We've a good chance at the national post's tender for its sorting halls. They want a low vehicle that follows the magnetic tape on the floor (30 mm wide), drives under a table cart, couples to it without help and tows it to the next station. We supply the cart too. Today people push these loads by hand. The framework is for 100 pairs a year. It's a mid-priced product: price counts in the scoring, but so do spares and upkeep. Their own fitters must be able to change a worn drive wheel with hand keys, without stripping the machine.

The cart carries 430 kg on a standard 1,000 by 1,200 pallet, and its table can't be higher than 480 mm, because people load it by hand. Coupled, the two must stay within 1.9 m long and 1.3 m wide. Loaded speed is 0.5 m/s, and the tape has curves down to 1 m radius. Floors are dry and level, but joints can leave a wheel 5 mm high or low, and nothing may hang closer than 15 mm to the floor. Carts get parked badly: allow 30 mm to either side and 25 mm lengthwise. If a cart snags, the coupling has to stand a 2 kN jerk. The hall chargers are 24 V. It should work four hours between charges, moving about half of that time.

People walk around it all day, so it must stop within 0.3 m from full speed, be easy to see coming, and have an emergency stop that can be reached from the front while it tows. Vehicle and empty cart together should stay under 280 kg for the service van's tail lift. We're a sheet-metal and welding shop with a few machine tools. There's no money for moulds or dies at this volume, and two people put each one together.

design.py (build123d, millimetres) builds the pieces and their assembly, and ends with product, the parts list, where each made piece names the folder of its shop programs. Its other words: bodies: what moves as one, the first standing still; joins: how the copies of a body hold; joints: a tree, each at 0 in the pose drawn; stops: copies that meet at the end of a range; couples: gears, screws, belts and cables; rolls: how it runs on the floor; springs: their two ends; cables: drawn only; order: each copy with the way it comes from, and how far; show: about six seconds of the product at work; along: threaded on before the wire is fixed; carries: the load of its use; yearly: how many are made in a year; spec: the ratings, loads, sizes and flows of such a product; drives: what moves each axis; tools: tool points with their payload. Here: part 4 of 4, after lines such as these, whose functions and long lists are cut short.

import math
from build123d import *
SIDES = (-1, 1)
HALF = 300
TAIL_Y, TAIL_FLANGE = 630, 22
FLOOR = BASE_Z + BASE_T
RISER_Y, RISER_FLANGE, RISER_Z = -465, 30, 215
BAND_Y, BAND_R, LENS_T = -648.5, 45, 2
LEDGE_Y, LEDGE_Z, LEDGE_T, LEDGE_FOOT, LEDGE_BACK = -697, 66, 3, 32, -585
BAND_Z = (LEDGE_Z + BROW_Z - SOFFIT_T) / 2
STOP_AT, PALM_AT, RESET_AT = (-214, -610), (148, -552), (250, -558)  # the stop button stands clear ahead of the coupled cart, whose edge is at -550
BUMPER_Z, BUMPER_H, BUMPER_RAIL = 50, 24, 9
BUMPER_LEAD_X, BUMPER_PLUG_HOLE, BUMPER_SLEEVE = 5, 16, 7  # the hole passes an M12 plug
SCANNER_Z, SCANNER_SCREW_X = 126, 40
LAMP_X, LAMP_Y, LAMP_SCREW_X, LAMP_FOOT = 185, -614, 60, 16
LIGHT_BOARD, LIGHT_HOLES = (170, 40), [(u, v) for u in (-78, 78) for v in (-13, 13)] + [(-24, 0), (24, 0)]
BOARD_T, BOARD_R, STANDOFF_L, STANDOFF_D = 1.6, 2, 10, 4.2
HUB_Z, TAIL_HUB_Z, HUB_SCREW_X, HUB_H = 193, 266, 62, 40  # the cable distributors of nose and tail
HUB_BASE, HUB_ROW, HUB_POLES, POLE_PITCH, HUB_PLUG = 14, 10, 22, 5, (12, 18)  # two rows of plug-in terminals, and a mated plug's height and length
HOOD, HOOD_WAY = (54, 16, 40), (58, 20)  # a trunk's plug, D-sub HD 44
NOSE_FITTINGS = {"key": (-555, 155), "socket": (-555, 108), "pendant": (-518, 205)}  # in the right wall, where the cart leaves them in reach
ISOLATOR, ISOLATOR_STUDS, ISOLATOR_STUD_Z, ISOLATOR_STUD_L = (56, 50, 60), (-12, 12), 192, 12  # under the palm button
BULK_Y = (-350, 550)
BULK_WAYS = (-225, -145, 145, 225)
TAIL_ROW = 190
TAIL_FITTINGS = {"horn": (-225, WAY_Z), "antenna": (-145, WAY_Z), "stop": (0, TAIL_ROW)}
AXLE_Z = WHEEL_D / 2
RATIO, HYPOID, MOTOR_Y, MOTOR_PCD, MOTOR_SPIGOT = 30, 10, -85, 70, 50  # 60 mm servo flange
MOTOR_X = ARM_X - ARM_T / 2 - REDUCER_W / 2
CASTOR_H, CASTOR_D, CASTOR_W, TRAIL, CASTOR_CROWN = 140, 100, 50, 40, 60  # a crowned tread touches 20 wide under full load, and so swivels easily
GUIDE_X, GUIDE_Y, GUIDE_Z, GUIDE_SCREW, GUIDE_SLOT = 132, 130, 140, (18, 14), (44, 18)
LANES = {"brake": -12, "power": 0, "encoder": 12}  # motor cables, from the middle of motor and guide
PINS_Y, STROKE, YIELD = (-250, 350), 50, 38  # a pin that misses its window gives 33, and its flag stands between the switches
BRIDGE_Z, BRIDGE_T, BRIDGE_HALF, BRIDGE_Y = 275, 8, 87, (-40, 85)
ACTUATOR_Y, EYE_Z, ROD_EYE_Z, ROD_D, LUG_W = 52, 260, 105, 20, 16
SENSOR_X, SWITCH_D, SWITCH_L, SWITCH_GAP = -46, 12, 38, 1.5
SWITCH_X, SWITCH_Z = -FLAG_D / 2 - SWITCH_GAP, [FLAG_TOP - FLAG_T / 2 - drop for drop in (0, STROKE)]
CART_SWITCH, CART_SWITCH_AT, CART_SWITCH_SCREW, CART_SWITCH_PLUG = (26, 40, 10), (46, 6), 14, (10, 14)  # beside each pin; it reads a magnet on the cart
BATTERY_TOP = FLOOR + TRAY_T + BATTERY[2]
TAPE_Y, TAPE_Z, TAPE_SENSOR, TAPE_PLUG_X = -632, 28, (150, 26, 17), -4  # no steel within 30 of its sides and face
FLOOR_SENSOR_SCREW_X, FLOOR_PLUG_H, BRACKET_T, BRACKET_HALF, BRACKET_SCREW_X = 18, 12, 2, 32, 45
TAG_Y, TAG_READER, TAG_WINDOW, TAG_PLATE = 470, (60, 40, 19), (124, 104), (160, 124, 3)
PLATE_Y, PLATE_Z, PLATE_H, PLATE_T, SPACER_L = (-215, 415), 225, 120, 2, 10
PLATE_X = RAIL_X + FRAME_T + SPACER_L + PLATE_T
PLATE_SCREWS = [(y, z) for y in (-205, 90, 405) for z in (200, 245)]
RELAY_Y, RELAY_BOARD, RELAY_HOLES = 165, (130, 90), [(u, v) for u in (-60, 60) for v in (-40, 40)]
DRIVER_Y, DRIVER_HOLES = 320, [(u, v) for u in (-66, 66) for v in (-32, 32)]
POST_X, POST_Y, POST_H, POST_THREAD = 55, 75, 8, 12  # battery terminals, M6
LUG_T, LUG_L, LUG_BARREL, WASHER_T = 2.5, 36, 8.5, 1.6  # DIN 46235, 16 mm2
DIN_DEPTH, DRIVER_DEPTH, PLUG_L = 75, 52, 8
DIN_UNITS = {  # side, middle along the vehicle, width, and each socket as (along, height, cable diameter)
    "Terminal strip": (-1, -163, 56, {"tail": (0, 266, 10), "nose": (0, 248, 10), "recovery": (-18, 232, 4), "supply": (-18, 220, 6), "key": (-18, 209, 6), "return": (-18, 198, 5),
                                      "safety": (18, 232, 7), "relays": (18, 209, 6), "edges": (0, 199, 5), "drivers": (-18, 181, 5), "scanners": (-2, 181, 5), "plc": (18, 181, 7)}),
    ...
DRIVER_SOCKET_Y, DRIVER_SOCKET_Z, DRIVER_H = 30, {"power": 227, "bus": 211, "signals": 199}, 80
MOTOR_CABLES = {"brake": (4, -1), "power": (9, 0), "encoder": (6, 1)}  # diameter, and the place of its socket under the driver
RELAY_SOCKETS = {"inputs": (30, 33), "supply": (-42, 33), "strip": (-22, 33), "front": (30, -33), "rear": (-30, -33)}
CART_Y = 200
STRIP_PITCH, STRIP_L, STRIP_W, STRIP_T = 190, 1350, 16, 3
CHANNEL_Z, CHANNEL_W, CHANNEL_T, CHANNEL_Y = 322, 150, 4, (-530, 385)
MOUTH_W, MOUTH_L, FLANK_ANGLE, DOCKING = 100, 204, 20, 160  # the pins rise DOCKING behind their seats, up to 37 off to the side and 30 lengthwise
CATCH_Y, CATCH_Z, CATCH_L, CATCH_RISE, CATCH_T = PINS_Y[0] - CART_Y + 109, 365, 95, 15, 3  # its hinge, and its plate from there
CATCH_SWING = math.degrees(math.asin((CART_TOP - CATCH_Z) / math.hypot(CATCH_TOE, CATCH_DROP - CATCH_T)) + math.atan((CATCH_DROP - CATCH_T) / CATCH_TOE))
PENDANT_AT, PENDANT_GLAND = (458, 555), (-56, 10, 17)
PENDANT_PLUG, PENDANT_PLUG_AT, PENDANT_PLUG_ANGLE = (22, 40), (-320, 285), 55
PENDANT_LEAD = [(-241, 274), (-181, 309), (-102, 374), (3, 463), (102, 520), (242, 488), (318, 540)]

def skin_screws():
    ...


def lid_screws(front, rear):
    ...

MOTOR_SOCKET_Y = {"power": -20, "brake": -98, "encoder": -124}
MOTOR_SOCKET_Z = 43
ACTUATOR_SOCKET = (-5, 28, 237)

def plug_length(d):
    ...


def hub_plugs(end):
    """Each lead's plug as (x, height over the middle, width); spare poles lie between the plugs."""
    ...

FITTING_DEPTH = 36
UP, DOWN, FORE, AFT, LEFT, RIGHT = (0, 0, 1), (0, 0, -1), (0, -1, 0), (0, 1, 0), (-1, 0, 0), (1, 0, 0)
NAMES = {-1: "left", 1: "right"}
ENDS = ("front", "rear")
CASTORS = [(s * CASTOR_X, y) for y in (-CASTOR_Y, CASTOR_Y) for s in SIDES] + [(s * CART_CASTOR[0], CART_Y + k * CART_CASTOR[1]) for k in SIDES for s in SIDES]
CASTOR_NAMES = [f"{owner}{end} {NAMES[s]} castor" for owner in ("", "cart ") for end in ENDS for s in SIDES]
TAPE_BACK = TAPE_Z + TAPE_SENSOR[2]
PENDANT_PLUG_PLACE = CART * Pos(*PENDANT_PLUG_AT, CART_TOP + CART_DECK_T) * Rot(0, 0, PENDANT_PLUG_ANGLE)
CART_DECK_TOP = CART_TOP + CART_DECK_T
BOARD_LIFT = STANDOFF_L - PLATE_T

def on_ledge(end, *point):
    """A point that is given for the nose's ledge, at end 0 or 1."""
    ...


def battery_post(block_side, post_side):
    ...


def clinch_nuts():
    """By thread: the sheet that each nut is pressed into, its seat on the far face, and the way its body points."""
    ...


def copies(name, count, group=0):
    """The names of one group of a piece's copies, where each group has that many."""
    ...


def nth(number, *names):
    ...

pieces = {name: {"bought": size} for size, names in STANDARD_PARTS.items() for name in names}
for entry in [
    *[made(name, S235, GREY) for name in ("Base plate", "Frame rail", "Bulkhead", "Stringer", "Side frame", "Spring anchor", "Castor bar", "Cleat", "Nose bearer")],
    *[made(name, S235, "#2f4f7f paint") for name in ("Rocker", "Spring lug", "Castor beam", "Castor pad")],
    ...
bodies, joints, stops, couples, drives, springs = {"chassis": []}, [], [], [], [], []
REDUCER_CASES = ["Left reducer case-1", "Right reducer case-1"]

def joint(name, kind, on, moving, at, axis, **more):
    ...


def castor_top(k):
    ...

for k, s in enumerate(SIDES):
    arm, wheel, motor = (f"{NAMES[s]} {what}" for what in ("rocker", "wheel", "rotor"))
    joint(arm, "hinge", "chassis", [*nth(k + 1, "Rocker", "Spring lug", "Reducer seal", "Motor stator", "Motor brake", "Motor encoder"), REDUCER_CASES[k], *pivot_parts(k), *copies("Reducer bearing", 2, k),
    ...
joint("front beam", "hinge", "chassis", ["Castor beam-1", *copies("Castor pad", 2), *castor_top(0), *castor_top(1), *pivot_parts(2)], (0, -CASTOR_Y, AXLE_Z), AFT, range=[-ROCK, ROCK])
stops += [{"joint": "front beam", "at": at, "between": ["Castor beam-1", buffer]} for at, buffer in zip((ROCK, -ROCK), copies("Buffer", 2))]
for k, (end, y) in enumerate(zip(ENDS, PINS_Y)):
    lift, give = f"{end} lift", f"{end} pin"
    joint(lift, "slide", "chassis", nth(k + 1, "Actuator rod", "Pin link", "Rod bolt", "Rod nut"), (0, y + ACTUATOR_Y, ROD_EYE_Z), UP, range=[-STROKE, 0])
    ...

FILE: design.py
# With the pins down, the vehicle runs out from under the cart. To couple, it backs past its place, raises the pins and draws forward.
# The cart is a vehicle of its own, which stands on its castors and is held only by the pins, with 5 of play across and 7 lengthwise
PINS_DOWN, PINS_UP, RUN_OUT = {f"{end} lift": -STROKE for end in ENDS}, {f"{end} lift": 0 for end in ENDS}, 1250
CART_WELDMENT = [copy for name, count in (("End rail", 2), ("Side rail", 2), ("Cross tube", 6), ("Leg", 4), ("Low rail", 2), ("Cart foot", 4), ("End border", 2), ("Side border", 2),
                                          ("Side tab", 1), ("Tow channel", 1), ("Peg plate", 1)) for copy in copies(name, count)]
joint("cart", "slide", "chassis", [*CART_WELDMENT, *nth(1, "Peg", "Cart deck", "Pendant case", "Pendant face", "Pendant plug"), *copies("Deck strip", 5), *copies("Catch screw", 2), *copies("Catch nut", 2),
                                   *nth(2, "Cart magnet", "Magnet screw"), *[copy for k in range(4, 8) for copy in castor_top(k)]],
      (0, CART_Y, CHANNEL_Z), AFT, range=[-DOCKING, RUN_OUT], after=PINS_DOWN, comes_out=True)
joint("catch", "hinge", "cart", nth(1, "Catch", "Cart magnet", "Magnet screw"), (0, CART_Y + CATCH_Y, CATCH_Z), LEFT, range=[0, CATCH_SWING], holds_by="load")  # the pin lifts it, and its weight drops it
stops += [{"joint": "catch", "at": 0, "between": ["Catch-1", "Tow channel-1"]}, {"joint": "catch", "at": CATCH_SWING, "between": ["Catch-1", "Cart deck-1"]}]

for k, (name, (x, y), on) in enumerate(zip(CASTOR_NAMES, CASTORS, ["front beam"] * 2 + ["chassis"] * 2 + ["cart"] * 4)):
    joint(f"{name} swivel", "hinge", on, [f"Castor fork-{k + 1}"], (x, y, CASTOR_H), UP)
    joint(name, "hinge", f"{name} swivel", [f"Castor wheel-{k + 1}"], (x, y + TRAIL, CASTOR_D / 2), RIGHT)


# ---- Joins: welds are MIG, and TIG on nose and tail; the side frames are welded on their inner side, so that the skins lie flat
# Screws without a lock nut go in with medium thread locker, which the joins leave out
def joined(how, firsts, seconds):
    """Pairs the two lists off; a shorter second list serves equal runs of the first."""
    return [[first, seconds[k * len(seconds) // len(firsts)], how] for k, first in enumerate(firsts)]


CLINCH_NUTS = [(f"M{d} clinch nut-{k + 1}", sheet, way) for d, nuts in clinch_nuts().items() for k, (sheet, _, way) in enumerate(nuts)]
joins = [
    *joined("weld", [*copies("Frame rail", 2), *copies("Bulkhead", 2), *copies("Side frame", 2), *copies("Spring anchor", 2), *copies("Nose bearer", 2)], ["Base plate-1"]),
    *joined("weld", 2 * copies("Frame rail", 2), copies("Bulkhead", 2)),
    *joined("weld", 2 * copies("Stringer", 2), copies("Bulkhead", 2)),
    *joined("weld", copies("Spring anchor", 2), copies("Frame rail", 2)),
    *joined("weld", copies("Spring anchor", 2), copies("Side frame", 2)),
    *joined("weld", 2 * copies("Side frame", 2), copies("Bulkhead", 2)),
    *joined("weld", copies("Side frame", 2), copies("Stringer", 2)),
    *joined("weld", copies("Frame rail", 2), ["Castor bar-1"]),
    *joined("weld", copies("Cleat", 4), 2 * copies("Frame rail", 2)),
    *joined("weld", copies("Castor pad", 4), ["Castor beam-1", "Castor bar-1"]),
    *joined("weld", copies("Spring lug", 2), copies("Rocker", 2)),
    *joined("weld", nth(1, "Nose rim", "Soffit", "Riser", "Ledge"), ["Nose shell-1"]),
    *joined("weld", nth(1, "Soffit", "Ledge"), ["Sensor post-1"]),
    ["Nose rim-1", "Riser-1", "weld"], ["Ledge-2", "Tail shell-1", "weld"], ["Nose bearer-2", "Bulkhead-2", "weld"],
    *joined("weld", 2 * copies("Side rail", 2), copies("End rail", 2)),
    *joined("weld", 2 * copies("Cross tube", 6), copies("Side rail", 2)),
    *joined("weld", copies("Leg", 4), copies("End rail", 2)),
    *joined("weld", copies("Leg", 4), 2 * copies("Low rail", 2)),
    *joined("weld", copies("Cart foot", 4), copies("Leg", 4)),
    *joined("weld", copies("Cart foot", 4), 2 * copies("Low rail", 2)),
    *joined("weld", copies("End border", 2), copies("End rail", 2)),
    *joined("weld", copies("Side border", 2), copies("Side rail", 2)),
    *joined("weld", copies("Cross tube", 5), ["Tow channel-1"]),
    ["Side tab-1", "Low rail-1", "weld"], ["Peg plate-1", "End rail-1", "weld"],
    *joined("glue", [*copies("End rail", 2), *copies("Side rail", 2), *copies("Cross tube", 6), *copies("Deck strip", 5)], ["Cart deck-1"]),
    *joined("glue", copies("Strap pad", 5), [f"Battery-{n}" for n in (1, 2, 1, 2, 1)]), *joined("rests", nth(1, "Pendant case", "Pendant plug"), ["Cart deck-1"]),
    *joined("press", copies("Pivot bush", 6), copies("Pivot seat", 3)),
    *joined("press", copies("Seat dowel", 6), copies("Pivot seat", 3)),
    *joined("press", copies("Guide bush", 4), copies("Pin housing", 2)),
    *joined("press", copies("Wiper", 2), copies("Pin housing", 2)),
    *[[nut, sheet, "press"] for nut, sheet, _ in CLINCH_NUTS],
    *joined("press", copies("Terminal boot", 4), copies("Terminal screw", 4)), ["Socket cap-1", "Charge socket-1", "press"],
    *joined("press", copies("Lamp standoff", 2 * len(LIGHT_HOLES)), copies("Lamp bracket", 2)),
    *joined("press", copies("Relay standoff", 4), ["Electrical plate-1"]),
    *joined("snap", copies("Circlip", 6), copies("Pivot pin", 3)),
    *joined("snap", copies("Bulkhead grommet", 6), ["Bulkhead-1", "Bulkhead-1", "Bulkhead-2"]),
    *joined("snap", copies("Rail grommet", 4), copies("Frame rail", 2)),
    *joined("snap", copies("Guide grommet", 2), copies("Cable guide", 2)),
    *joined("snap", copies("Lamp grommet", 2), copies("Lamp bracket", 2)),
    *joined("snap", copies("Ledge grommet", 2), copies("Ledge", 2)),
    *[[f"{name}-1", f"DIN rail-{(unit[0] + 3) // 2}", "snap"] for name, unit in DIN_UNITS.items()],
    *joined("snap", copies("End stop", 4), copies("DIN rail", 2)),
    *joined("snap", copies("Sensing edge", 2), copies("Bumper rail", 2)),
]


# ---- Order of assembly
def put(names, way=None, travel=40):
    """way: the direction that it comes from, or a list of straight moves from its place outward."""
    how = {} if way is None else {"path": [list(move) for move in way]} if isinstance(way, list) else {"from": list(way), "travel": travel}
    return {"put": [names] if isinstance(names, str) else names, **how}


def group(name, steps, way, travel=40):
    return [{"group": name, "steps": steps}, put(f"@{name}", way, travel)]


def with_nuts(sheet):
    """A sheet gets its clinch nuts on the press, before it is welded or fitted."""
    ways = dict.fromkeys(way for _, on, way in CLINCH_NUTS if on == sheet)
    return [put(sheet), *[put([nut for nut, on, toward in CLINCH_NUTS if (on, toward) == (sheet, way)], way) for way in ways]]


def put_with_nuts(sheet, way, travel=40):
    return group(sheet.lower(), with_nuts(sheet), way, travel)


def each_side(name, count, travel=40, inward=False):
    return [put(copies(name, count, k), (-s if inward else s, 0, 0), travel) for k, s in enumerate(SIDES)]


def castor_steps(k):
    """The fork is swung aside for the key."""
    return [put(nth(k + 1, "Castor plate", "Castor fork", "Castor wheel"), DOWN, 130),
            *[put(copies("Castor screw", 2, 2 * k + n), [(0, 0, -25), (20 * s, 0, 0), (0, 0, -125)]) for n, s in enumerate(SIDES)]]


def seat_steps(k, ways, *more):
    steps = [put(f"Pivot seat-{k + 1}"), *[put(bush, way, 30) for bush, way in zip(copies("Pivot bush", 2, k), ways)], put(copies("Seat dowel", 2, k), DOWN), *more]
    return [*group(f"seat {k + 1}", steps, UP, 280), put(copies("Seat screw", 4, k), DOWN)]


def pivot_steps(k, ways, way_in):
    return [put(f"Pivot pin-{k + 1}", way_in, 70), put(f"Set screw-{k + 1}", UP, 220), *[put(clip, way, 12) for clip, way in zip(copies("Circlip", 2, k), ways)]]


def rocker_steps(k, s):
    out, back = (s, 0, 0), (-s, 0, 0)
    steps = [put(f"Rocker-{k + 1}"), put(f"Spring lug-{k + 1}", out),
             put([REDUCER_CASES[k], *nth(k + 1, "Reducer output", "Reducer pinion", "Reducer seal"), *copies("Reducer bearing", 2, k)], back, 100), put(copies("Reducer screw", 4, k), out, 90),
             put(nth(k + 1, "Motor stator", "Motor rotor", "Motor brake", "Motor encoder"), FORE, 50), put(copies("Motor screw", 4, k), FORE, 160), put(f"Key screw-{k + 1}", UP, 50)]
    return [*[put(copy, UP, 280) for copy in nth(k + 1, "Droop buffer", "Spring stud")],
            *group(f"{NAMES[s]} rocker", steps, UP, 280), *pivot_steps(k, (LEFT, RIGHT), [(-66 * s, 0, 0), (0, 0, 240)]),
            *[put(copy, UP, 240) for copy in nth(k + 1, "Wheel spring", "Spring guide", "Spring washer", "Spring nut")]]


def wheel_steps(k, s):
    """The wheel goes on through its hatch, as it does when it is changed."""
    out = (s, 0, 0)
    return [put(nth(k + 1, "Wheel hub", "Tread"), out, 80), put(copies("Wheel screw", 6, k), out, 80)]


def pin_steps(k):
    n = k + 1
    upper, lower = copies("Guide bush", 2, k)
    housing = [put(f"Pin housing-{n}"), put(upper, UP), put(lower, DOWN), put(f"Wiper-{n}", UP)]
    inner, outer = copies("Switch nut", 2, 2 * k), copies("Switch nut", 2, 2 * k + 1)
    sensors = [*with_nuts(f"Sensor arm-{n}"), put(copies("Pin switch", 2, k), RIGHT, 50), put(inner, RIGHT), put(outer, LEFT)]
    steps = [put(f"Pin bridge-{n}"), put(f"Cart switch-{n}", UP), put(copies("Cart switch screw", 2, k), DOWN),
             *group(f"housing {n}", housing, DOWN, 40), put(copies("Housing screw", 4, k), UP),
             put(f"Clevis-{n}", DOWN, 80), put(copies("Clevis screw", 2, k), UP), put(nth(n, "Actuator case", "Actuator rod"), DOWN, 80), put(f"Lug bolt-{n}", RIGHT, 120), put(f"Lug nut-{n}", LEFT, 70),
             put(f"Tow pin-{n}", UP, 220), put(f"Pin spring-{n}", DOWN, 110), put(f"Pin link-{n}", DOWN), put(f"Rod bolt-{n}", RIGHT, 120), put(f"Rod nut-{n}", LEFT, 70),
             put(f"Flag-{n}", DOWN), put(f"Pin nut-{n}", DOWN), *group(f"pin sensors {n}", sensors, LEFT, 70), put(copies("Arm screw", 2, k), UP)]
    return [*group(f"{ENDS[k]} pin unit", steps, UP, 260), put(copies("Bridge screw", 4, k), UP)]


def plate_steps(k, s):
    out = (s, 0, 0)
    relays = [put(copies("Relay standoff", 4), RIGHT), put("Relay board-1", out), put(copies("Relay board screw", 4), out)] if s < 0 else []
    steps = [*with_nuts(f"Electrical plate-{k + 1}"), *relays, put(f"DIN rail-{k + 1}", out), put(copies("Rail screw", 3, k), out),
             *[put(f"{name}-1", out) for name, unit in DIN_UNITS.items() if unit[0] == s], put(copies("End stop", 2, k), out),
             put(f"Servo driver-{k + 1}", out, 90), put(copies("Driver screw", 4, k), out, 90)]
    return [*group(f"{NAMES[s]} plate", steps, UP, 140), put(copies("Plate screw", len(PLATE_SCREWS), k), out, 220)]


def ledge_steps(k, out):
    """What a ledge carries: tape sensor and bumper."""
    sensor = [*with_nuts(f"Sensor bracket-{k + 1}"), put(f"Tape sensor-{k + 1}", DOWN), put(copies("Floor sensor screw", 2, k), UP)]
    return [put(f"Ledge grommet-{k + 1}", DOWN, 50), *group(f"tape sensor {k + 1}", sensor, DOWN, 50), put(copies("Bracket screw", 2, k), UP, 240),
            put(f"Bumper rail-{k + 1}", out), put(copies("Bumper screw", 4, k), out), put(f"Sensing edge-{k + 1}", out)]


def lamp_steps(k):
    steps = [put(f"Lamp bracket-{k + 1}"), put(copies("Lamp standoff", len(LIGHT_HOLES), k), AFT), put(f"Lamp grommet-{k + 1}", AFT),
             put(f"Light board-{k + 1}", FORE), put(copies("Light board screw", len(LIGHT_HOLES), k), FORE)]
    return group(f"lamp {k + 1}", steps, [(0, 0, 5), (0, 60, 0), (0, 0, -150)])


nose = [
    put("Nose shell-1"), *put_with_nuts("Nose rim-1", UP, 80), *put_with_nuts("Riser-1", AFT, 160), put("Soffit-1", FORE, 100),
    *put_with_nuts("Ledge-1", FORE, 130), put("Sensor post-1", FORE, 60), *ledge_steps(0, FORE),
    put("Distributor-1", [(0, -80, 0), (0, 0, 130)]), put(copies("Distributor screw", 2), [(0, -40, 0), (0, 0, 130)]),
    *[put(f"Lens-{k + 1}", [(-10 * s, 80, 0), (0, 0, -180)]) for k, s in enumerate(SIDES)],
    *[put(f"Clamp strip-{k + 1}", [(0, 100, 0), (0, 0, -180)]) for k in range(2)], put(copies("Lens screw", 4), FORE, 70),
    *[put(f"Clamp strip-{k + 3}", [(-20 * s, 40, 0), (0, 0, -180)]) for k, s in enumerate(SIDES)],
    *[put(copies("Lens screw", 2, k + 2), (s, 0, 0)) for k, s in enumerate(SIDES)],
    *lamp_steps(0), *lamp_steps(1), put(copies("Lamp screw", 4), UP, 240),
    put("Obstacle sensor-1", FORE, 70), put(copies("Obstacle sensor screw", 2), AFT, 340),
    put(nth(1, "Charge socket", "Recovery switch", "Pendant socket"), RIGHT, 50), put(copies("Panel nut", 3), [(-45, 0, 0), (0, 0, -200)]), put("Socket cap-1", RIGHT),
]
deck = [put("Control deck-1"), put("Stop collar-1", UP), put(nth(1, "Stop button", "Palm button"), UP), put(nth(1, "Reset button", "Reset bezel"), UP), put([*copies("Contact block", 2), "Isolator-1"], DOWN)]
tail = [
    *with_nuts("Tail shell-1"), *put_with_nuts("Ledge-2", AFT, 130), *ledge_steps(1, AFT),
    put(nth(1, "Horn", "Antenna"), AFT, 50), put(["Panel nut-4", "Panel nut-5"], FORE, 110),
    put("Stop collar-2", AFT), put("Stop button-2", AFT), put("Contact block-3", FORE, 110),
    put("Obstacle sensor-2", AFT, 70), put(copies("Obstacle sensor screw", 2, 1), FORE, 110),
]
reader = [put("Reader plate-1"), put("Tag reader-1", UP), put(copies("Floor sensor screw", 2, 2), DOWN)]
cart = [
    put("End rail-1"), put(copies("Side rail", 2), UP, 100), put("End rail-2", AFT, 60), put(copies("Cross tube", 6), UP, 60), put("Tow channel-1", DOWN, 70),
    put(copies("Leg", 4), DOWN, 40), put(copies("Low rail", 2), DOWN, 100), put(copies("Cart foot", 4), DOWN), put("Side tab-1", DOWN), put("Peg plate-1", FORE),
    put(copies("End border", 2), UP), put(copies("Side border", 2), UP), put("Peg-1", FORE),
    put("Catch-1", UP, 100), *[put(screw, [(-50 * s, 0, 0), (0, 40, -15), (0, 0, -60)]) for screw, s in zip(copies("Catch screw", 2), SIDES)], *each_side("Catch nut", 1),
    put(copies("Cart magnet", 2), DOWN), put(copies("Magnet screw", 2), DOWN), put("Cart deck-1", UP), put(copies("Deck strip", 5), UP),
    *[step for k in range(4, 8) for step in castor_steps(k)],
]
order = [
    put("Base plate-1"), *[step for sheet in copies("Frame rail", 2) + copies("Bulkhead", 2) for step in put_with_nuts(sheet, UP, 280)], *put_with_nuts("Nose bearer-1", FORE, 100),
    *put_with_nuts("Nose bearer-2", AFT, 60), put(copies("Spring anchor", 2), UP, 280), *each_side("Side frame", 1),
    put("Castor bar-1", RIGHT, 540), put(copies("Castor pad", 2, 1), DOWN, 130), put(copies("Cleat", 4), UP, 60), put(copies("Stringer", 2), UP),
    put("Battery tray-1", UP, 280), put(copies("Tray screw", 4), UP, 280),
    put(copies("Bulkhead grommet", 4), FORE), put(copies("Bulkhead grommet", 2, 2), AFT), *[put(copies("Rail grommet", 2, k), [(70 * s, 0, 0), (0, -20, 0), (0, 0, 120)]) for k, s in enumerate(SIDES)],
    *each_side("Spacer", len(PLATE_SCREWS), 220),
    *[step for n in (1, 2) for step in group(f"guide {n}", [put(f"Cable guide-{n}"), put(f"Guide grommet-{n}", FORE)], UP, 200)], *each_side("Guide screw", 2, 220),
    *seat_steps(0, (LEFT, RIGHT)), *seat_steps(1, (LEFT, RIGHT)), *seat_steps(2, (FORE, AFT), put(copies("Buffer", 2), UP, 70)),
    *rocker_steps(0, -1), *rocker_steps(1, 1), *castor_steps(2), *castor_steps(3),
    *group("front beam", [put("Castor beam-1"), put(copies("Castor pad", 2), DOWN, 110), *castor_steps(0), *castor_steps(1)], UP, 300), *pivot_steps(2, (FORE, AFT), FORE),
    *[put(f"Dust guard-{k + 1}", [(0, 0, 110), (-30 * s, 0, 0), (0, 0, 170)]) for k, s in enumerate(SIDES)], put(copies("Guard screw", 4), UP, 280),
    *group("reader", reader, [(0, 0, 70), (0, -330, 0), (0, 0, 230)]), put(copies("Reader plate screw", 4)[::2], UP, 280),
    put(copies("Reader plate screw", 4)[1::2], [(0, 0, 60), (0, -30, 0), (0, 0, 220)]),
    *group("front block", [put("Battery-1"), put("Strap pad-1", UP), put("Strap pad-3", FORE), put("Strap pad-5", AFT)], UP, 280),
    *group("rear block", [put("Battery-2"), put("Strap pad-2", UP), put("Strap pad-4", AFT)], UP, 280), put([*copies("Cable lug", 2), "Battery link-1"], UP, 100),
    *[put(copies(name, 4), UP, 100) for name in ("Terminal washer", "Terminal screw", "Terminal boot")],
    put("Battery strap-1", UP, 280), put(copies("Strap screw", 2), UP, 280),
    *pin_steps(0), *pin_steps(1), *plate_steps(0, -1), *plate_steps(1, 1),
    *group("nose", nose, FORE, 360), put(copies("Ledge screw", 2), UP, 240), *group("deck", deck, UP, 120), put(copies("Deck screw", 6), UP, 80),
    put("Tail distributor-1", AFT, 60), put(copies("Distributor screw", 2, 1), AFT), *group("tail", tail, AFT, 110), put(copies("Ledge screw", 2, 1), UP, 240), *each_side("Shell screw", 4),
    *[step for k, s in enumerate(SIDES) for step in put_with_nuts(f"Side skin-{k + 1}", (s, 0, 0))],
    *each_side("Skin screw", len(skin_screws())), *wheel_steps(0, -1), *wheel_steps(1, 1), *each_side("Wheel cover", 1), *each_side("Cover screw", 4),
    put(nth(1, "Front lid", "Battery lid", "Rear lid"), UP, 70), put(copies("Lid screw", len(lid_screws(RISER_Y, TAIL_Y))), UP, 70),
    *group("cart", cart, UP, 360), put(nth(1, "Pendant case", "Pendant face", "Pendant plug"), UP),
]


# ---- Cables
# Supply rails
#   24 V battery, 45 Ah, 80 A: two 12 V blocks and their link > main fuse > isolator, under the palm button > plus block; minus block. 16 mm2.
#   24 V charge, 12 A (0.27 C): socket > 16 A fuse > main fuse, and back to the minus block. 2.5 mm2. It charges with the isolator off.
#   24 V drive, 42 A rated, 120 A for a second: blocks > 150 A contactor > drive fuses, 16 mm2; from there a 32 A branch of 2 x 6 mm2 to each driver (21 A rated, 60 A for a second).
#   24 V control, 5 A, of which 2.3 A are drawn: plus block > 10 A fuse > converter > terminal strip and its four 2 A fuses:
#     the nose's trunk and the lights; the tail's trunk; the PLC with its outputs, its sensors and the radio; safety relay, edge evaluator, contactor and brakes.
#   24 V pins, 2 A running, 6 A for 0.1 s: plus block > its own 10 A fuse > two contacts of the safety relay > relay board J1 and its 5 A fuse. 2.5 mm2. It doesn't load the converter.
#   24 V recovery, 3 A: plus block > 4 A fuse > terminal strip > the recovery switch's own cable, 7 x 0.5 mm2. It needs no converter, PLC or contactor.
#   0 V: one 4 mm2 lead bonds the terminal strip's 0 V bar to the minus block, ahead of the contactor. Pins, brakes and recovery return by it, and the converter's output lies on it.
# Loads and inputs; the signals of nose and tail go by distributor > trunk, 36 x 0.14 mm2 > terminal strip
#   Each wheel motor, its brake (24 V 0.3 A) and its encoder: the servo driver on its side, by three cables through the cable guide. The PLC commands both drivers by CAN.
#     A driver's brake circuit is isolated from its power stage, and takes its 24 V and 0 V from the terminal strip by the signal cable.
#   Pin actuators (24 V 1 A each, 5 A starting): relay board J3 and J4; the PLC works its relays through J2, starts them 0.3 s apart and cuts a stroke off after 3 s.
#   Lights (24 V 0.1 A each): terminal strip, switched by relay board J5.
#   Four pin switches, both cart switches, both tape sensors, tag reader, pendant, horn and radio: PLC.
#   Both sensing edges: one 8k2 input each of the edge evaluator, whose contacts open when an edge is pressed or its lead breaks.
#   Both stop buttons, the edge evaluator, the charge socket's pilot contact and the recovery switch: one input each of the safety relay. Any of them opens the pins' rail at once,
#     and the pins stay. The drivers ramp down short of a skid; 0.8 s later the contactor cuts them and the brakes close. The reset button restarts it.
#   Obstacle sensors: the far zone goes to the PLC, which slows down. The near zone, 0.5 m long, goes to PLC and safety relay: the drivers ramp down, the relay takes
#     their torque off by the signal cable, and the vehicle starts again by itself once the zone is clear. The PLC selects the leading sensor's field.
#   Recovery switch: turned once, it opens both brakes by the signal cable, so that the vehicle can be pushed; held on against its spring, it lowers the pins by relay board J5.
# Interlocks
#   It tows only while both upper pin switches and both cart switches are on: both pins are then in their throats, and the catch is down.
#     If the cart switches aren't on after 200 of drawing forward, it stops, lowers the pins and sounds the horn.
#   It tows forward only, since the cart covers the tail's edge and stop button: the drivers' reverse inhibit is lifted only while both lower pin switches are on, with the pendant too.
#   It tows at 0.5 m/s, takes curves at 0.3 m/s, and docks at 0.1 m/s. The drivers hold each wheel to 22 N m (590 N of pull; the treads slip at 630 N), and brake the train at 0.7 m/s2.
#   The PLC measures the battery, and stops work at 22 V.
# Cables that run side by side are tied into looms every 100 mm, and the looms to the plates and stringers; the ties are left out
def cable(d, finish, *corners):
    """A cable through corners (x, y, z), or (x, y, z, body) off the chassis; each is rounded to three diameters."""
    points, owners = [Vector(c[:3]) for c in corners], [c[3] if len(c) > 3 else "chassis" for c in corners]
    ways = [(b - a).normalized() for a, b in zip(points, points[1:])]
    through = [(owners[0], points[0], ways[0])]
    for owner, point, before, after in zip(owners[1:], points[1:], ways, ways[1:]):
        lead = 3.1 * d * math.tan(math.radians(before.get_angle(after)) / 2)
        through += [(owner, point - before * lead, before), (owner, point + after * lead, after)][: 2 if lead > 0.01 else 1]
    through.append((owners[-1], points[-1], ways[-1]))
    return {"d": d, "finish": finish, "through": [[owner, [round(v, 2) for v in point], [round(v, 4) for v in way]] for owner, point, way in through]}


def lead_out(name, socket, lane):
    """From a plug on a DIN rail unit straight out to a lane that runs along the side bay."""
    side, y, _, sockets = DIN_UNITS[name]
    along, z, d = sockets[socket]
    return [(side * (PLATE_X + DIN_DEPTH + plug_length(d)), y + along, z), (side * lane, y + along, z)]


def lead_in(*where):
    return lead_out(*where)[::-1]


def jumper(finish, lane, first, second):
    name, socket = first
    return cable(DIN_UNITS[name][3][socket][2], finish, *lead_out(*first, lane), *lead_in(*second, lane))


def driver_lead(side, end, socket, lane):
    return [(side * x, DRIVER_Y + end * DRIVER_SOCKET_Y, DRIVER_SOCKET_Z[socket]) for x in (PLATE_X + DRIVER_DEPTH + PLUG_L, lane)]


def relay_lead(socket, lane):
    u, v = RELAY_SOCKETS[socket]
    return [(-x, RELAY_Y - u, PLATE_Z + v) for x in (PLATE_X + BOARD_LIFT + BOARD_T, lane)]


def into_hub(lead, y):
    x, row, _ = hub_plugs("nose")[lead]
    return [(x, y, HUB_Z + row), (x, RISER_Y - HUB_BASE - HUB_PLUG[1], HUB_Z + row)]


def into_tail_hub(lead, y):
    x, row, _ = hub_plugs("tail")[lead]
    return [(x, y, TAIL_HUB_Z + row), (x, BULK_Y[1] + HUB_BASE + HUB_PLUG[1], TAIL_HUB_Z + row)]


def from_lug(side, y):
    """From the lug on the front or the rear battery's outer post, toward the middle."""
    x, post = battery_post(side, side)
    return [(x, place, BATTERY_TOP + POST_H + LUG_BARREL / 2) for place in (post - side * LUG_L, y)]


def from_tail(name, y):
    x, z = TAIL_FITTINGS[name]
    return [(x, place, z) for place in (TAIL_Y - FITTING_DEPTH, y)]


def from_nose(name, x, along=0, up=0):
    y, z = NOSE_FITTINGS[name]
    return [(place, y + along, z + up) for place in (HALF - FITTING_DEPTH, x)]


def from_isolator(stud, y):
    return [(PALM_AT[0] + ISOLATOR_STUDS[stud], place, ISOLATOR_STUD_Z) for place in (PALM_AT[1] + ISOLATOR[1] / 2 + ISOLATOR_STUD_L, y)]


def from_cart_switch(unit, z):
    return [(CART_SWITCH_AT[0], PINS_Y[unit] + CART_SWITCH_AT[1], place) for place in (BRIDGE_Z + BRIDGE_T - CART_SWITCH_PLUG[1], z)]

def from_tape_sensor(end):
    return [on_ledge(end, TAPE_PLUG_X, TAPE_Y, z) for z in (TAPE_BACK + FLOOR_PLUG_H, LEDGE_Z + 22)]


def from_bumper(end):
    return [on_ledge(end, BUMPER_LEAD_X, y, z) for y, z in ((LEDGE_Y + 7, BUMPER_Z), (TAPE_Y, BUMPER_Z), (TAPE_Y, LEDGE_Z + 22))]


def motor_cable(side, lane, finish):
    """The left driver is the right one turned round, so the left motor's cables change lanes over the reducer, each at its own height."""
    (d, place), arm = MOTOR_CABLES[lane], f"{NAMES[side]} rocker"
    x, guide, plug = side * MOTOR_X + LANES[lane], side * (GUIDE_X + LANES[lane]), DRIVER_Y + side * place * DRIVER_SOCKET_Y
    low, high = AXLE_Z + HYPOID + MOTOR_SOCKET_Z, GUIDE_Z + 6 - LANES[lane]
    return cable(d, finish, (x, MOTOR_Y + MOTOR_SOCKET_Y[lane], low, arm), (x, -80, low, arm), (x, -35, high, arm), (x, -10, high, arm), (guide, 60, high, arm), (guide, GUIDE_Y - 20, GUIDE_Z),
                 (guide, plug, GUIDE_Z), (guide, plug, PLATE_Z - DRIVER_H / 2 - PLUG_L))


def switch_lead(unit, low, *places):
    """From a pin switch up the inside of the left rail, through places (y, z)."""
    y, z = PINS_Y[unit], SWITCH_Z[low]
    return [(SWITCH_X - SWITCH_L, y, z), *[(-72 - 6 * low, *place) for place in ((y, z), *places)]]


def round_the_front(z):
    """From the right bay to the left one, ahead of the front bulkhead."""
    x, y = BULK_WAYS[2], -378
    return [(x, -310, z), (x, y, z), (-x, y, z), (-x, -310, z)]


def pendant_lead():
    """It lies loose across the cart's strips."""
    (x, y), (out, along, high), d = PENDANT_AT, PENDANT_GLAND, 6
    plug = [tuple((PENDANT_PLUG_PLACE * Pos(0, back, PENDANT_PLUG[0] / 2)).position) for back in (0, -25)]
    lying = [(u, CART_Y + v, CART_DECK_TOP + STRIP_T + d / 2) for u, v in PENDANT_LEAD]
    gland = [(x + u, CART_Y + y + along, CART_DECK_TOP + high) for u in (out - 30, out)]
    return cable(d, "#e8eae6 plastic", *[(*point, "cart") for point in plug + lying + gland])


RED, BLUE, DARK, PALE, ORANGE, VIOLET, GREEN = "#b82018 plastic", "#2050b0 plastic", "black rubber", "#8d9196 plastic", "#e07818 plastic", "#6a3c9c plastic", "#2c8c48 plastic"
BLOCK_Z = HUB_Z + HUB_ROW
actuator_plugs = [(ACTUATOR_SOCKET[0], y + ACTUATOR_Y + ACTUATOR_SOCKET[1], ACTUATOR_SOCKET[2]) for y in PINS_Y]
cables = [
    # Battery, charge and drive rails
    cable(7, RED, *from_lug(1, 172), (212, 172, 221), *lead_in("Main fuse", "in", 212)),
    cable(7, DARK, *from_lug(-1, -45), (25, 15, 245), (25, 158, 245), (212, 158, 245), *lead_in("Minus block", "battery", 212)),
    cable(7, RED, *lead_out("Main fuse", "out", 230), (230, -250, 269), (230, -310, 245), (230, -395, 245), *from_isolator(1, -462)[::-1]),
    cable(7, RED, *from_isolator(0, -455), (218, -385, 245), (218, -310, 245), (218, -250, 269), *lead_in("Plus block", "isolator", 218)),
    cable(4, RED, *from_nose("socket", 229, 4, -2), (229, -551, 192), (229, -430, 192), (229, -385, 222), (229, -310, 222), (220, -230, 209), *lead_in("Charge fuse", "in", 220)),
    jumper(RED, 203, ("Charge fuse", "out"), ("Main fuse", "charge")),
    cable(4, DARK, *from_nose("socket", 220, -4, -2), (220, -559, 192), (220, -430, 192), (220, -385, 222), (220, -310, 222), (220, -230, 181), *lead_in("Minus block", "charge", 220)),
    jumper(RED, 212, ("Plus block", "contactor"), ("Contactor", "plus")),
    jumper(DARK, 212, ("Minus block", "contactor"), ("Contactor", "minus")),
    jumper(RED, 212, ("Contactor", "plus out"), ("Drive fuses", "plus")),
    jumper(DARK, 212, ("Contactor", "minus out"), ("Drive fuses", "minus")),
    cable(11, DARK, *lead_out("Drive fuses", "right", 242), (242, 62, 190), (242, 112, 227), *driver_lead(1, -1, "power", 242)[::-1]),
    cable(11, DARK, *lead_out("Drive fuses", "left", 258), (258, 80, 190), (258, 125, 227), (258, 478, 227), (-204, 478, 227), *driver_lead(-1, 1, "power", 204)[::-1]),
    *[motor_cable(s, lane, finish) for s in SIDES for lane, finish in (("power", ORANGE), ("encoder", GREEN), ("brake", PALE))],
    # Control, pin and recovery rails
    jumper(RED, 205, ("Plus block", "control"), ("Control fuse", "in")),
    jumper(RED, 202, ("Control fuse", "out"), ("Converter", "plus")),
    jumper(DARK, 205, ("Minus block", "converter"), ("Converter", "minus")),
    cable(6, PALE, *lead_out("Converter", "out", 208), (208, -230, 245), *round_the_front(243), (-208, -230, 220), *lead_in("Terminal strip", "supply", 208)),
    cable(4, RED, *lead_out("Control fuse", "recovery", 208), (208, -230, 269), *round_the_front(253), (-208, -230, 232), *lead_in("Terminal strip", "recovery", 208)),
    cable(5, BLUE, *lead_out("Minus block", "return", 208), (208, -230, 209), *round_the_front(217), (-208, -230, 198), *lead_in("Terminal strip", "return", 208)),
    cable(4, RED, *lead_out("Control fuse", "pins", 208), (208, -230, 221), *round_the_front(225), (-224, -245, 220), *lead_in("Safety relay", "pins", 224)),
    cable(6, PALE, *from_nose("key", 245), (245, -515, 188), (245, -425, 188), (245, -425, 262), (-236, -425, 262), (-236, -425, 222), (-236, -310, 222), (-236, -230, 209),
          *lead_in("Terminal strip", "key", 236)),
    cable(6, PALE, *lead_out("Safety relay", "relays", 232), (-232, 0, 269), (-232, 60, 258), *relay_lead("supply", 232)[::-1]),
    cable(5, DARK, actuator_plugs[0], (-5, -150, 237), (-55, -150, 225), (-55, -245, 208), (-110, -245, 208), (-150, -245, 188), (-275, -245, 188), (-275, -100, 192), (-275, 60, 192), *relay_lead("front", 200)[::-1]),
    cable(5, DARK, actuator_plugs[1], (-5, 470, 237), (-225, 470, 237), (-225, 380, 192), *relay_lead("rear", 225)[::-1]),
    # Stop circuit
    jumper(PALE, 205, ("Terminal strip", "edges"), ("Edge evaluator", "strip")),
    jumper(PALE, 205, ("Edge evaluator", "safety"), ("Safety relay", "edges")),
    jumper(PALE, 212, ("Terminal strip", "safety"), ("Safety relay", "strip")),
    jumper(PALE, 205, ("Safety relay", "plc"), ("PLC", "safety")),
    cable(5, PALE, *lead_out("Contactor", "coil", 208), (208, -230, 233), *round_the_front(233), (-217, -235, 220), *lead_in("Safety relay", "coil", 217)),
    cable(5, PALE, *lead_out("Terminal strip", "drivers", 232), (-232, -130, 181), (-232, -80, 199), *driver_lead(-1, -1, "signals", 232)[::-1]),
    cable(5, PALE, *driver_lead(-1, 1, "signals", 182), (-182, 486, 199), (-115, 486, 212), (115, 486, 212), (182, 486, 199), *driver_lead(1, 1, "signals", 182)[::-1]),
    # PLC
    jumper(PALE, 212, ("Terminal strip", "plc"), ("PLC", "strip")),
    jumper(PALE, 222, ("Terminal strip", "scanners"), ("PLC", "scanners")),
    jumper(GREEN, 205, ("PLC", "radio"), ("Radio", "plc")),
    cable(6, PALE, *lead_out("PLC", "relays", 208), *relay_lead("inputs", 208)[::-1]),
    cable(6, PALE, *lead_out("Terminal strip", "relays", 222), (-222, -50, 209), (-222, 40, 258), *relay_lead("strip", 222)[::-1]),
    cable(5, VIOLET, *lead_out("PLC", "bus", 205), *driver_lead(-1, -1, "bus", 205)[::-1]),
    cable(5, VIOLET, *driver_lead(-1, 1, "bus", 182), (-182, 475, 211), (182, 475, 211), *driver_lead(1, 1, "bus", 182)[::-1]),
    cable(3, DARK, *switch_lead(0, 0, (-258, 197)), (-110, -258, 197), (-150, -258, 181), (-250, -258, 181), *lead_in("PLC", "front up", 250)),
    cable(3, DARK, *switch_lead(0, 1, (-265, 197)), (-110, -265, 197), (-150, -265, 181), (-257, -265, 181), *lead_in("PLC", "front down", 257)),
    cable(3, DARK, *switch_lead(1, 0, (445, 247), (474, 247)), (-207, 474, 247), *lead_in("PLC", "rear up", 207)),
    cable(3, DARK, *switch_lead(1, 1, (445, 242), (481, 242)), (-110, 481, 247), (-214, 481, 247), *lead_in("PLC", "rear down", 214)),
    cable(3, DARK, *from_cart_switch(0, 225), (46, -285, 212), (-45, -285, 212), (-65, -252, 206), (-110, -252, 203), (-150, -252, 181), (-243, -252, 181), *lead_in("PLC", "front cart", 243)),
    cable(3, DARK, *from_cart_switch(1, 240), (46, 316, 232), (-65, 316, 218), (-65, 463, 218), (-214, 463, 218), (-214, 400, 226), *lead_in("PLC", "rear cart", 214)),
    cable(5, DARK, *[(0, TAG_Y, z) for z in (FLOOR + TAG_PLATE[2] + TAG_READER[2] + FLOOR_PLUG_H, 110)], (-45, 470, 170), (-45, 463, 237), (-205, 463, 237), *lead_in("PLC", "tag", 205)),
    cable(4, DARK, *from_tail("antenna", 535), (-145, 505, 269), (-205, 440, 269), *lead_in("Radio", "antenna", 205)),
    # Nose
    cable(10, PALE, (0, RISER_Y + HOOD[2], HUB_Z), (0, -393, HUB_Z), (-219, -393, 240), (-219, -305, 240), (-250, -235, 248), *lead_in("Terminal strip", "nose", 250)),
    cable(5, DARK, (STOP_AT[0] + 15, STOP_AT[1], BLOCK_Z), *into_hub("stop", STOP_AT[1])),
    cable(5, DARK, (RESET_AT[0] - 15, RESET_AT[1], BLOCK_Z), (200, RESET_AT[1], BLOCK_Z), (200, -600, BLOCK_Z), (110, -600, BLOCK_Z), *into_hub("reset", -545)),
    cable(6, DARK, *from_nose("pendant", 200), *into_hub("pendant", NOSE_FITTINGS["pendant"][0])),
    cable(4, DARK, *from_nose("socket", 240, 0, 5), (235, -568, 130), (80, -555, 130), *into_hub("pilot", -555)),
    cable(6, DARK, (0, BAND_Y + 8, SCANNER_Z), (0, -610, SCANNER_Z), *into_hub("scanner", -570)),
    cable(5, DARK, *from_tape_sensor(0), (-30, -530, 130), *into_hub("tape", -530)),
    cable(4, DARK, *from_bumper(0), (5, -530, 130), *into_hub("bumper", -530)),
    *[cable(4, PALE, (s * LAMP_X, LAMP_Y - BOARD_LIFT, BAND_Z), (s * LAMP_X, -585, BAND_Z), *into_hub(f"{NAMES[s]} light", -585)) for s in SIDES],
    # Tail
    cable(10, PALE, (0, BULK_Y[1] - HOOD[2], TAIL_HUB_Z), (0, 460, TAIL_HUB_Z), (-62, 494, 233), (-250, 494, 233), (-250, 400, 233), (-250, 300, 266), *lead_in("Terminal strip", "tail", 250)),
    cable(5, DARK, (0, 604, TAIL_ROW + 20), (0, 604, 222), *into_tail_hub("stop", 604)),
    cable(6, DARK, (0, TAIL_Y - 10, SCANNER_Z), (0, 598, SCANNER_Z), (24, 604, 160), (24, 604, 212), *into_tail_hub("scanner", 604)),
    cable(5, DARK, *from_tape_sensor(1), (45, 604, 140), *into_tail_hub("tape", 604)),
    cable(4, DARK, *from_bumper(1), (-45, 604, 140), *into_tail_hub("bumper", 604)),
    cable(4, DARK, *from_tail("horn", 574), (-225, 574, 270), (-150, 574, 270), (-110, 604, 256), *into_tail_hub("horn", 604)),
    pendant_lead(),
]

TOWED = 400


def beside_cart(ahead):
    """The cart stands, and the vehicle is so far ahead of its coupled place."""
    return {"roll": TOWED + ahead, "cart": ahead}


def swivels(angle):
    return {f"{name} swivel": angle for name in CASTOR_NAMES[:4]}


product = {
    "name": "Low-profile tape-guided AGV with lifting tow pins and table cart",
    "yearly": 100,
    "pieces": pieces,
    "bodies": bodies,
    "joins": joins,
    "joints": joints,
    "stops": stops,
    "couples": couples,
    "springs": springs,
    "drives": drives,
    "tools": [{"on": "Cart deck-1", "at": [0, CART_Y, CART_DECK_TOP], "payload_kg": 430}],  # the load is towed, and its weight goes down the cart's own castors
    "rolls": {"along": list(FORE), "wheels": [[f"{NAMES[s]} wheel", f"Tread-{k + 1}"] for k, s in enumerate(SIDES)] + [[name, f"Castor wheel-{k + 1}"] for k, name in enumerate(CASTOR_NAMES)]},
    "cables": cables,
    "order": order,
    "carries": [{"on": ["Cart deck-1"], "newtons": 4300}],
    "show": [
        {"light": True, "seconds": 0.2},
        {"move": {"roll": TOWED}, "seconds": 1},
        {"move": {"front lift": -8}, "seconds": 0.1},
        {"move": PINS_DOWN, "seconds": 0.5},
        {"move": beside_cart(RUN_OUT), "seconds": 1.4},
        {"move": {**beside_cart(RUN_OUT - 150), **swivels(180)}, "seconds": 0.4},
        {"move": beside_cart(-DOCKING), "seconds": 1.3},
        {"move": {"front lift": 8 - STROKE}, "seconds": 0.1},
        {"move": PINS_UP, "seconds": 0.5},
        {"move": {**beside_cart(-80), **swivels(0)}, "seconds": 0.3},
        {"move": {**beside_cart(-45), "catch": 14}, "seconds": 0.15},
        {"move": {**beside_cart(0), "catch": 22}, "seconds": 0.2},
        {"move": {"catch": 0}, "seconds": 0.15},
        {"move": {"roll": 2 * TOWED}, "seconds": 0.7},
    ],
    "spec": {"grams": 215000, "volts": 24, "watts": 900,
             "loads": [{"on": f"Tow pin-{k + 1}", "newtons": 2000, "way": list(AFT), "at": [0, y, CHANNEL_Z + CHANNEL_T / 2]} for k, y in enumerate(PINS_Y)]},
}
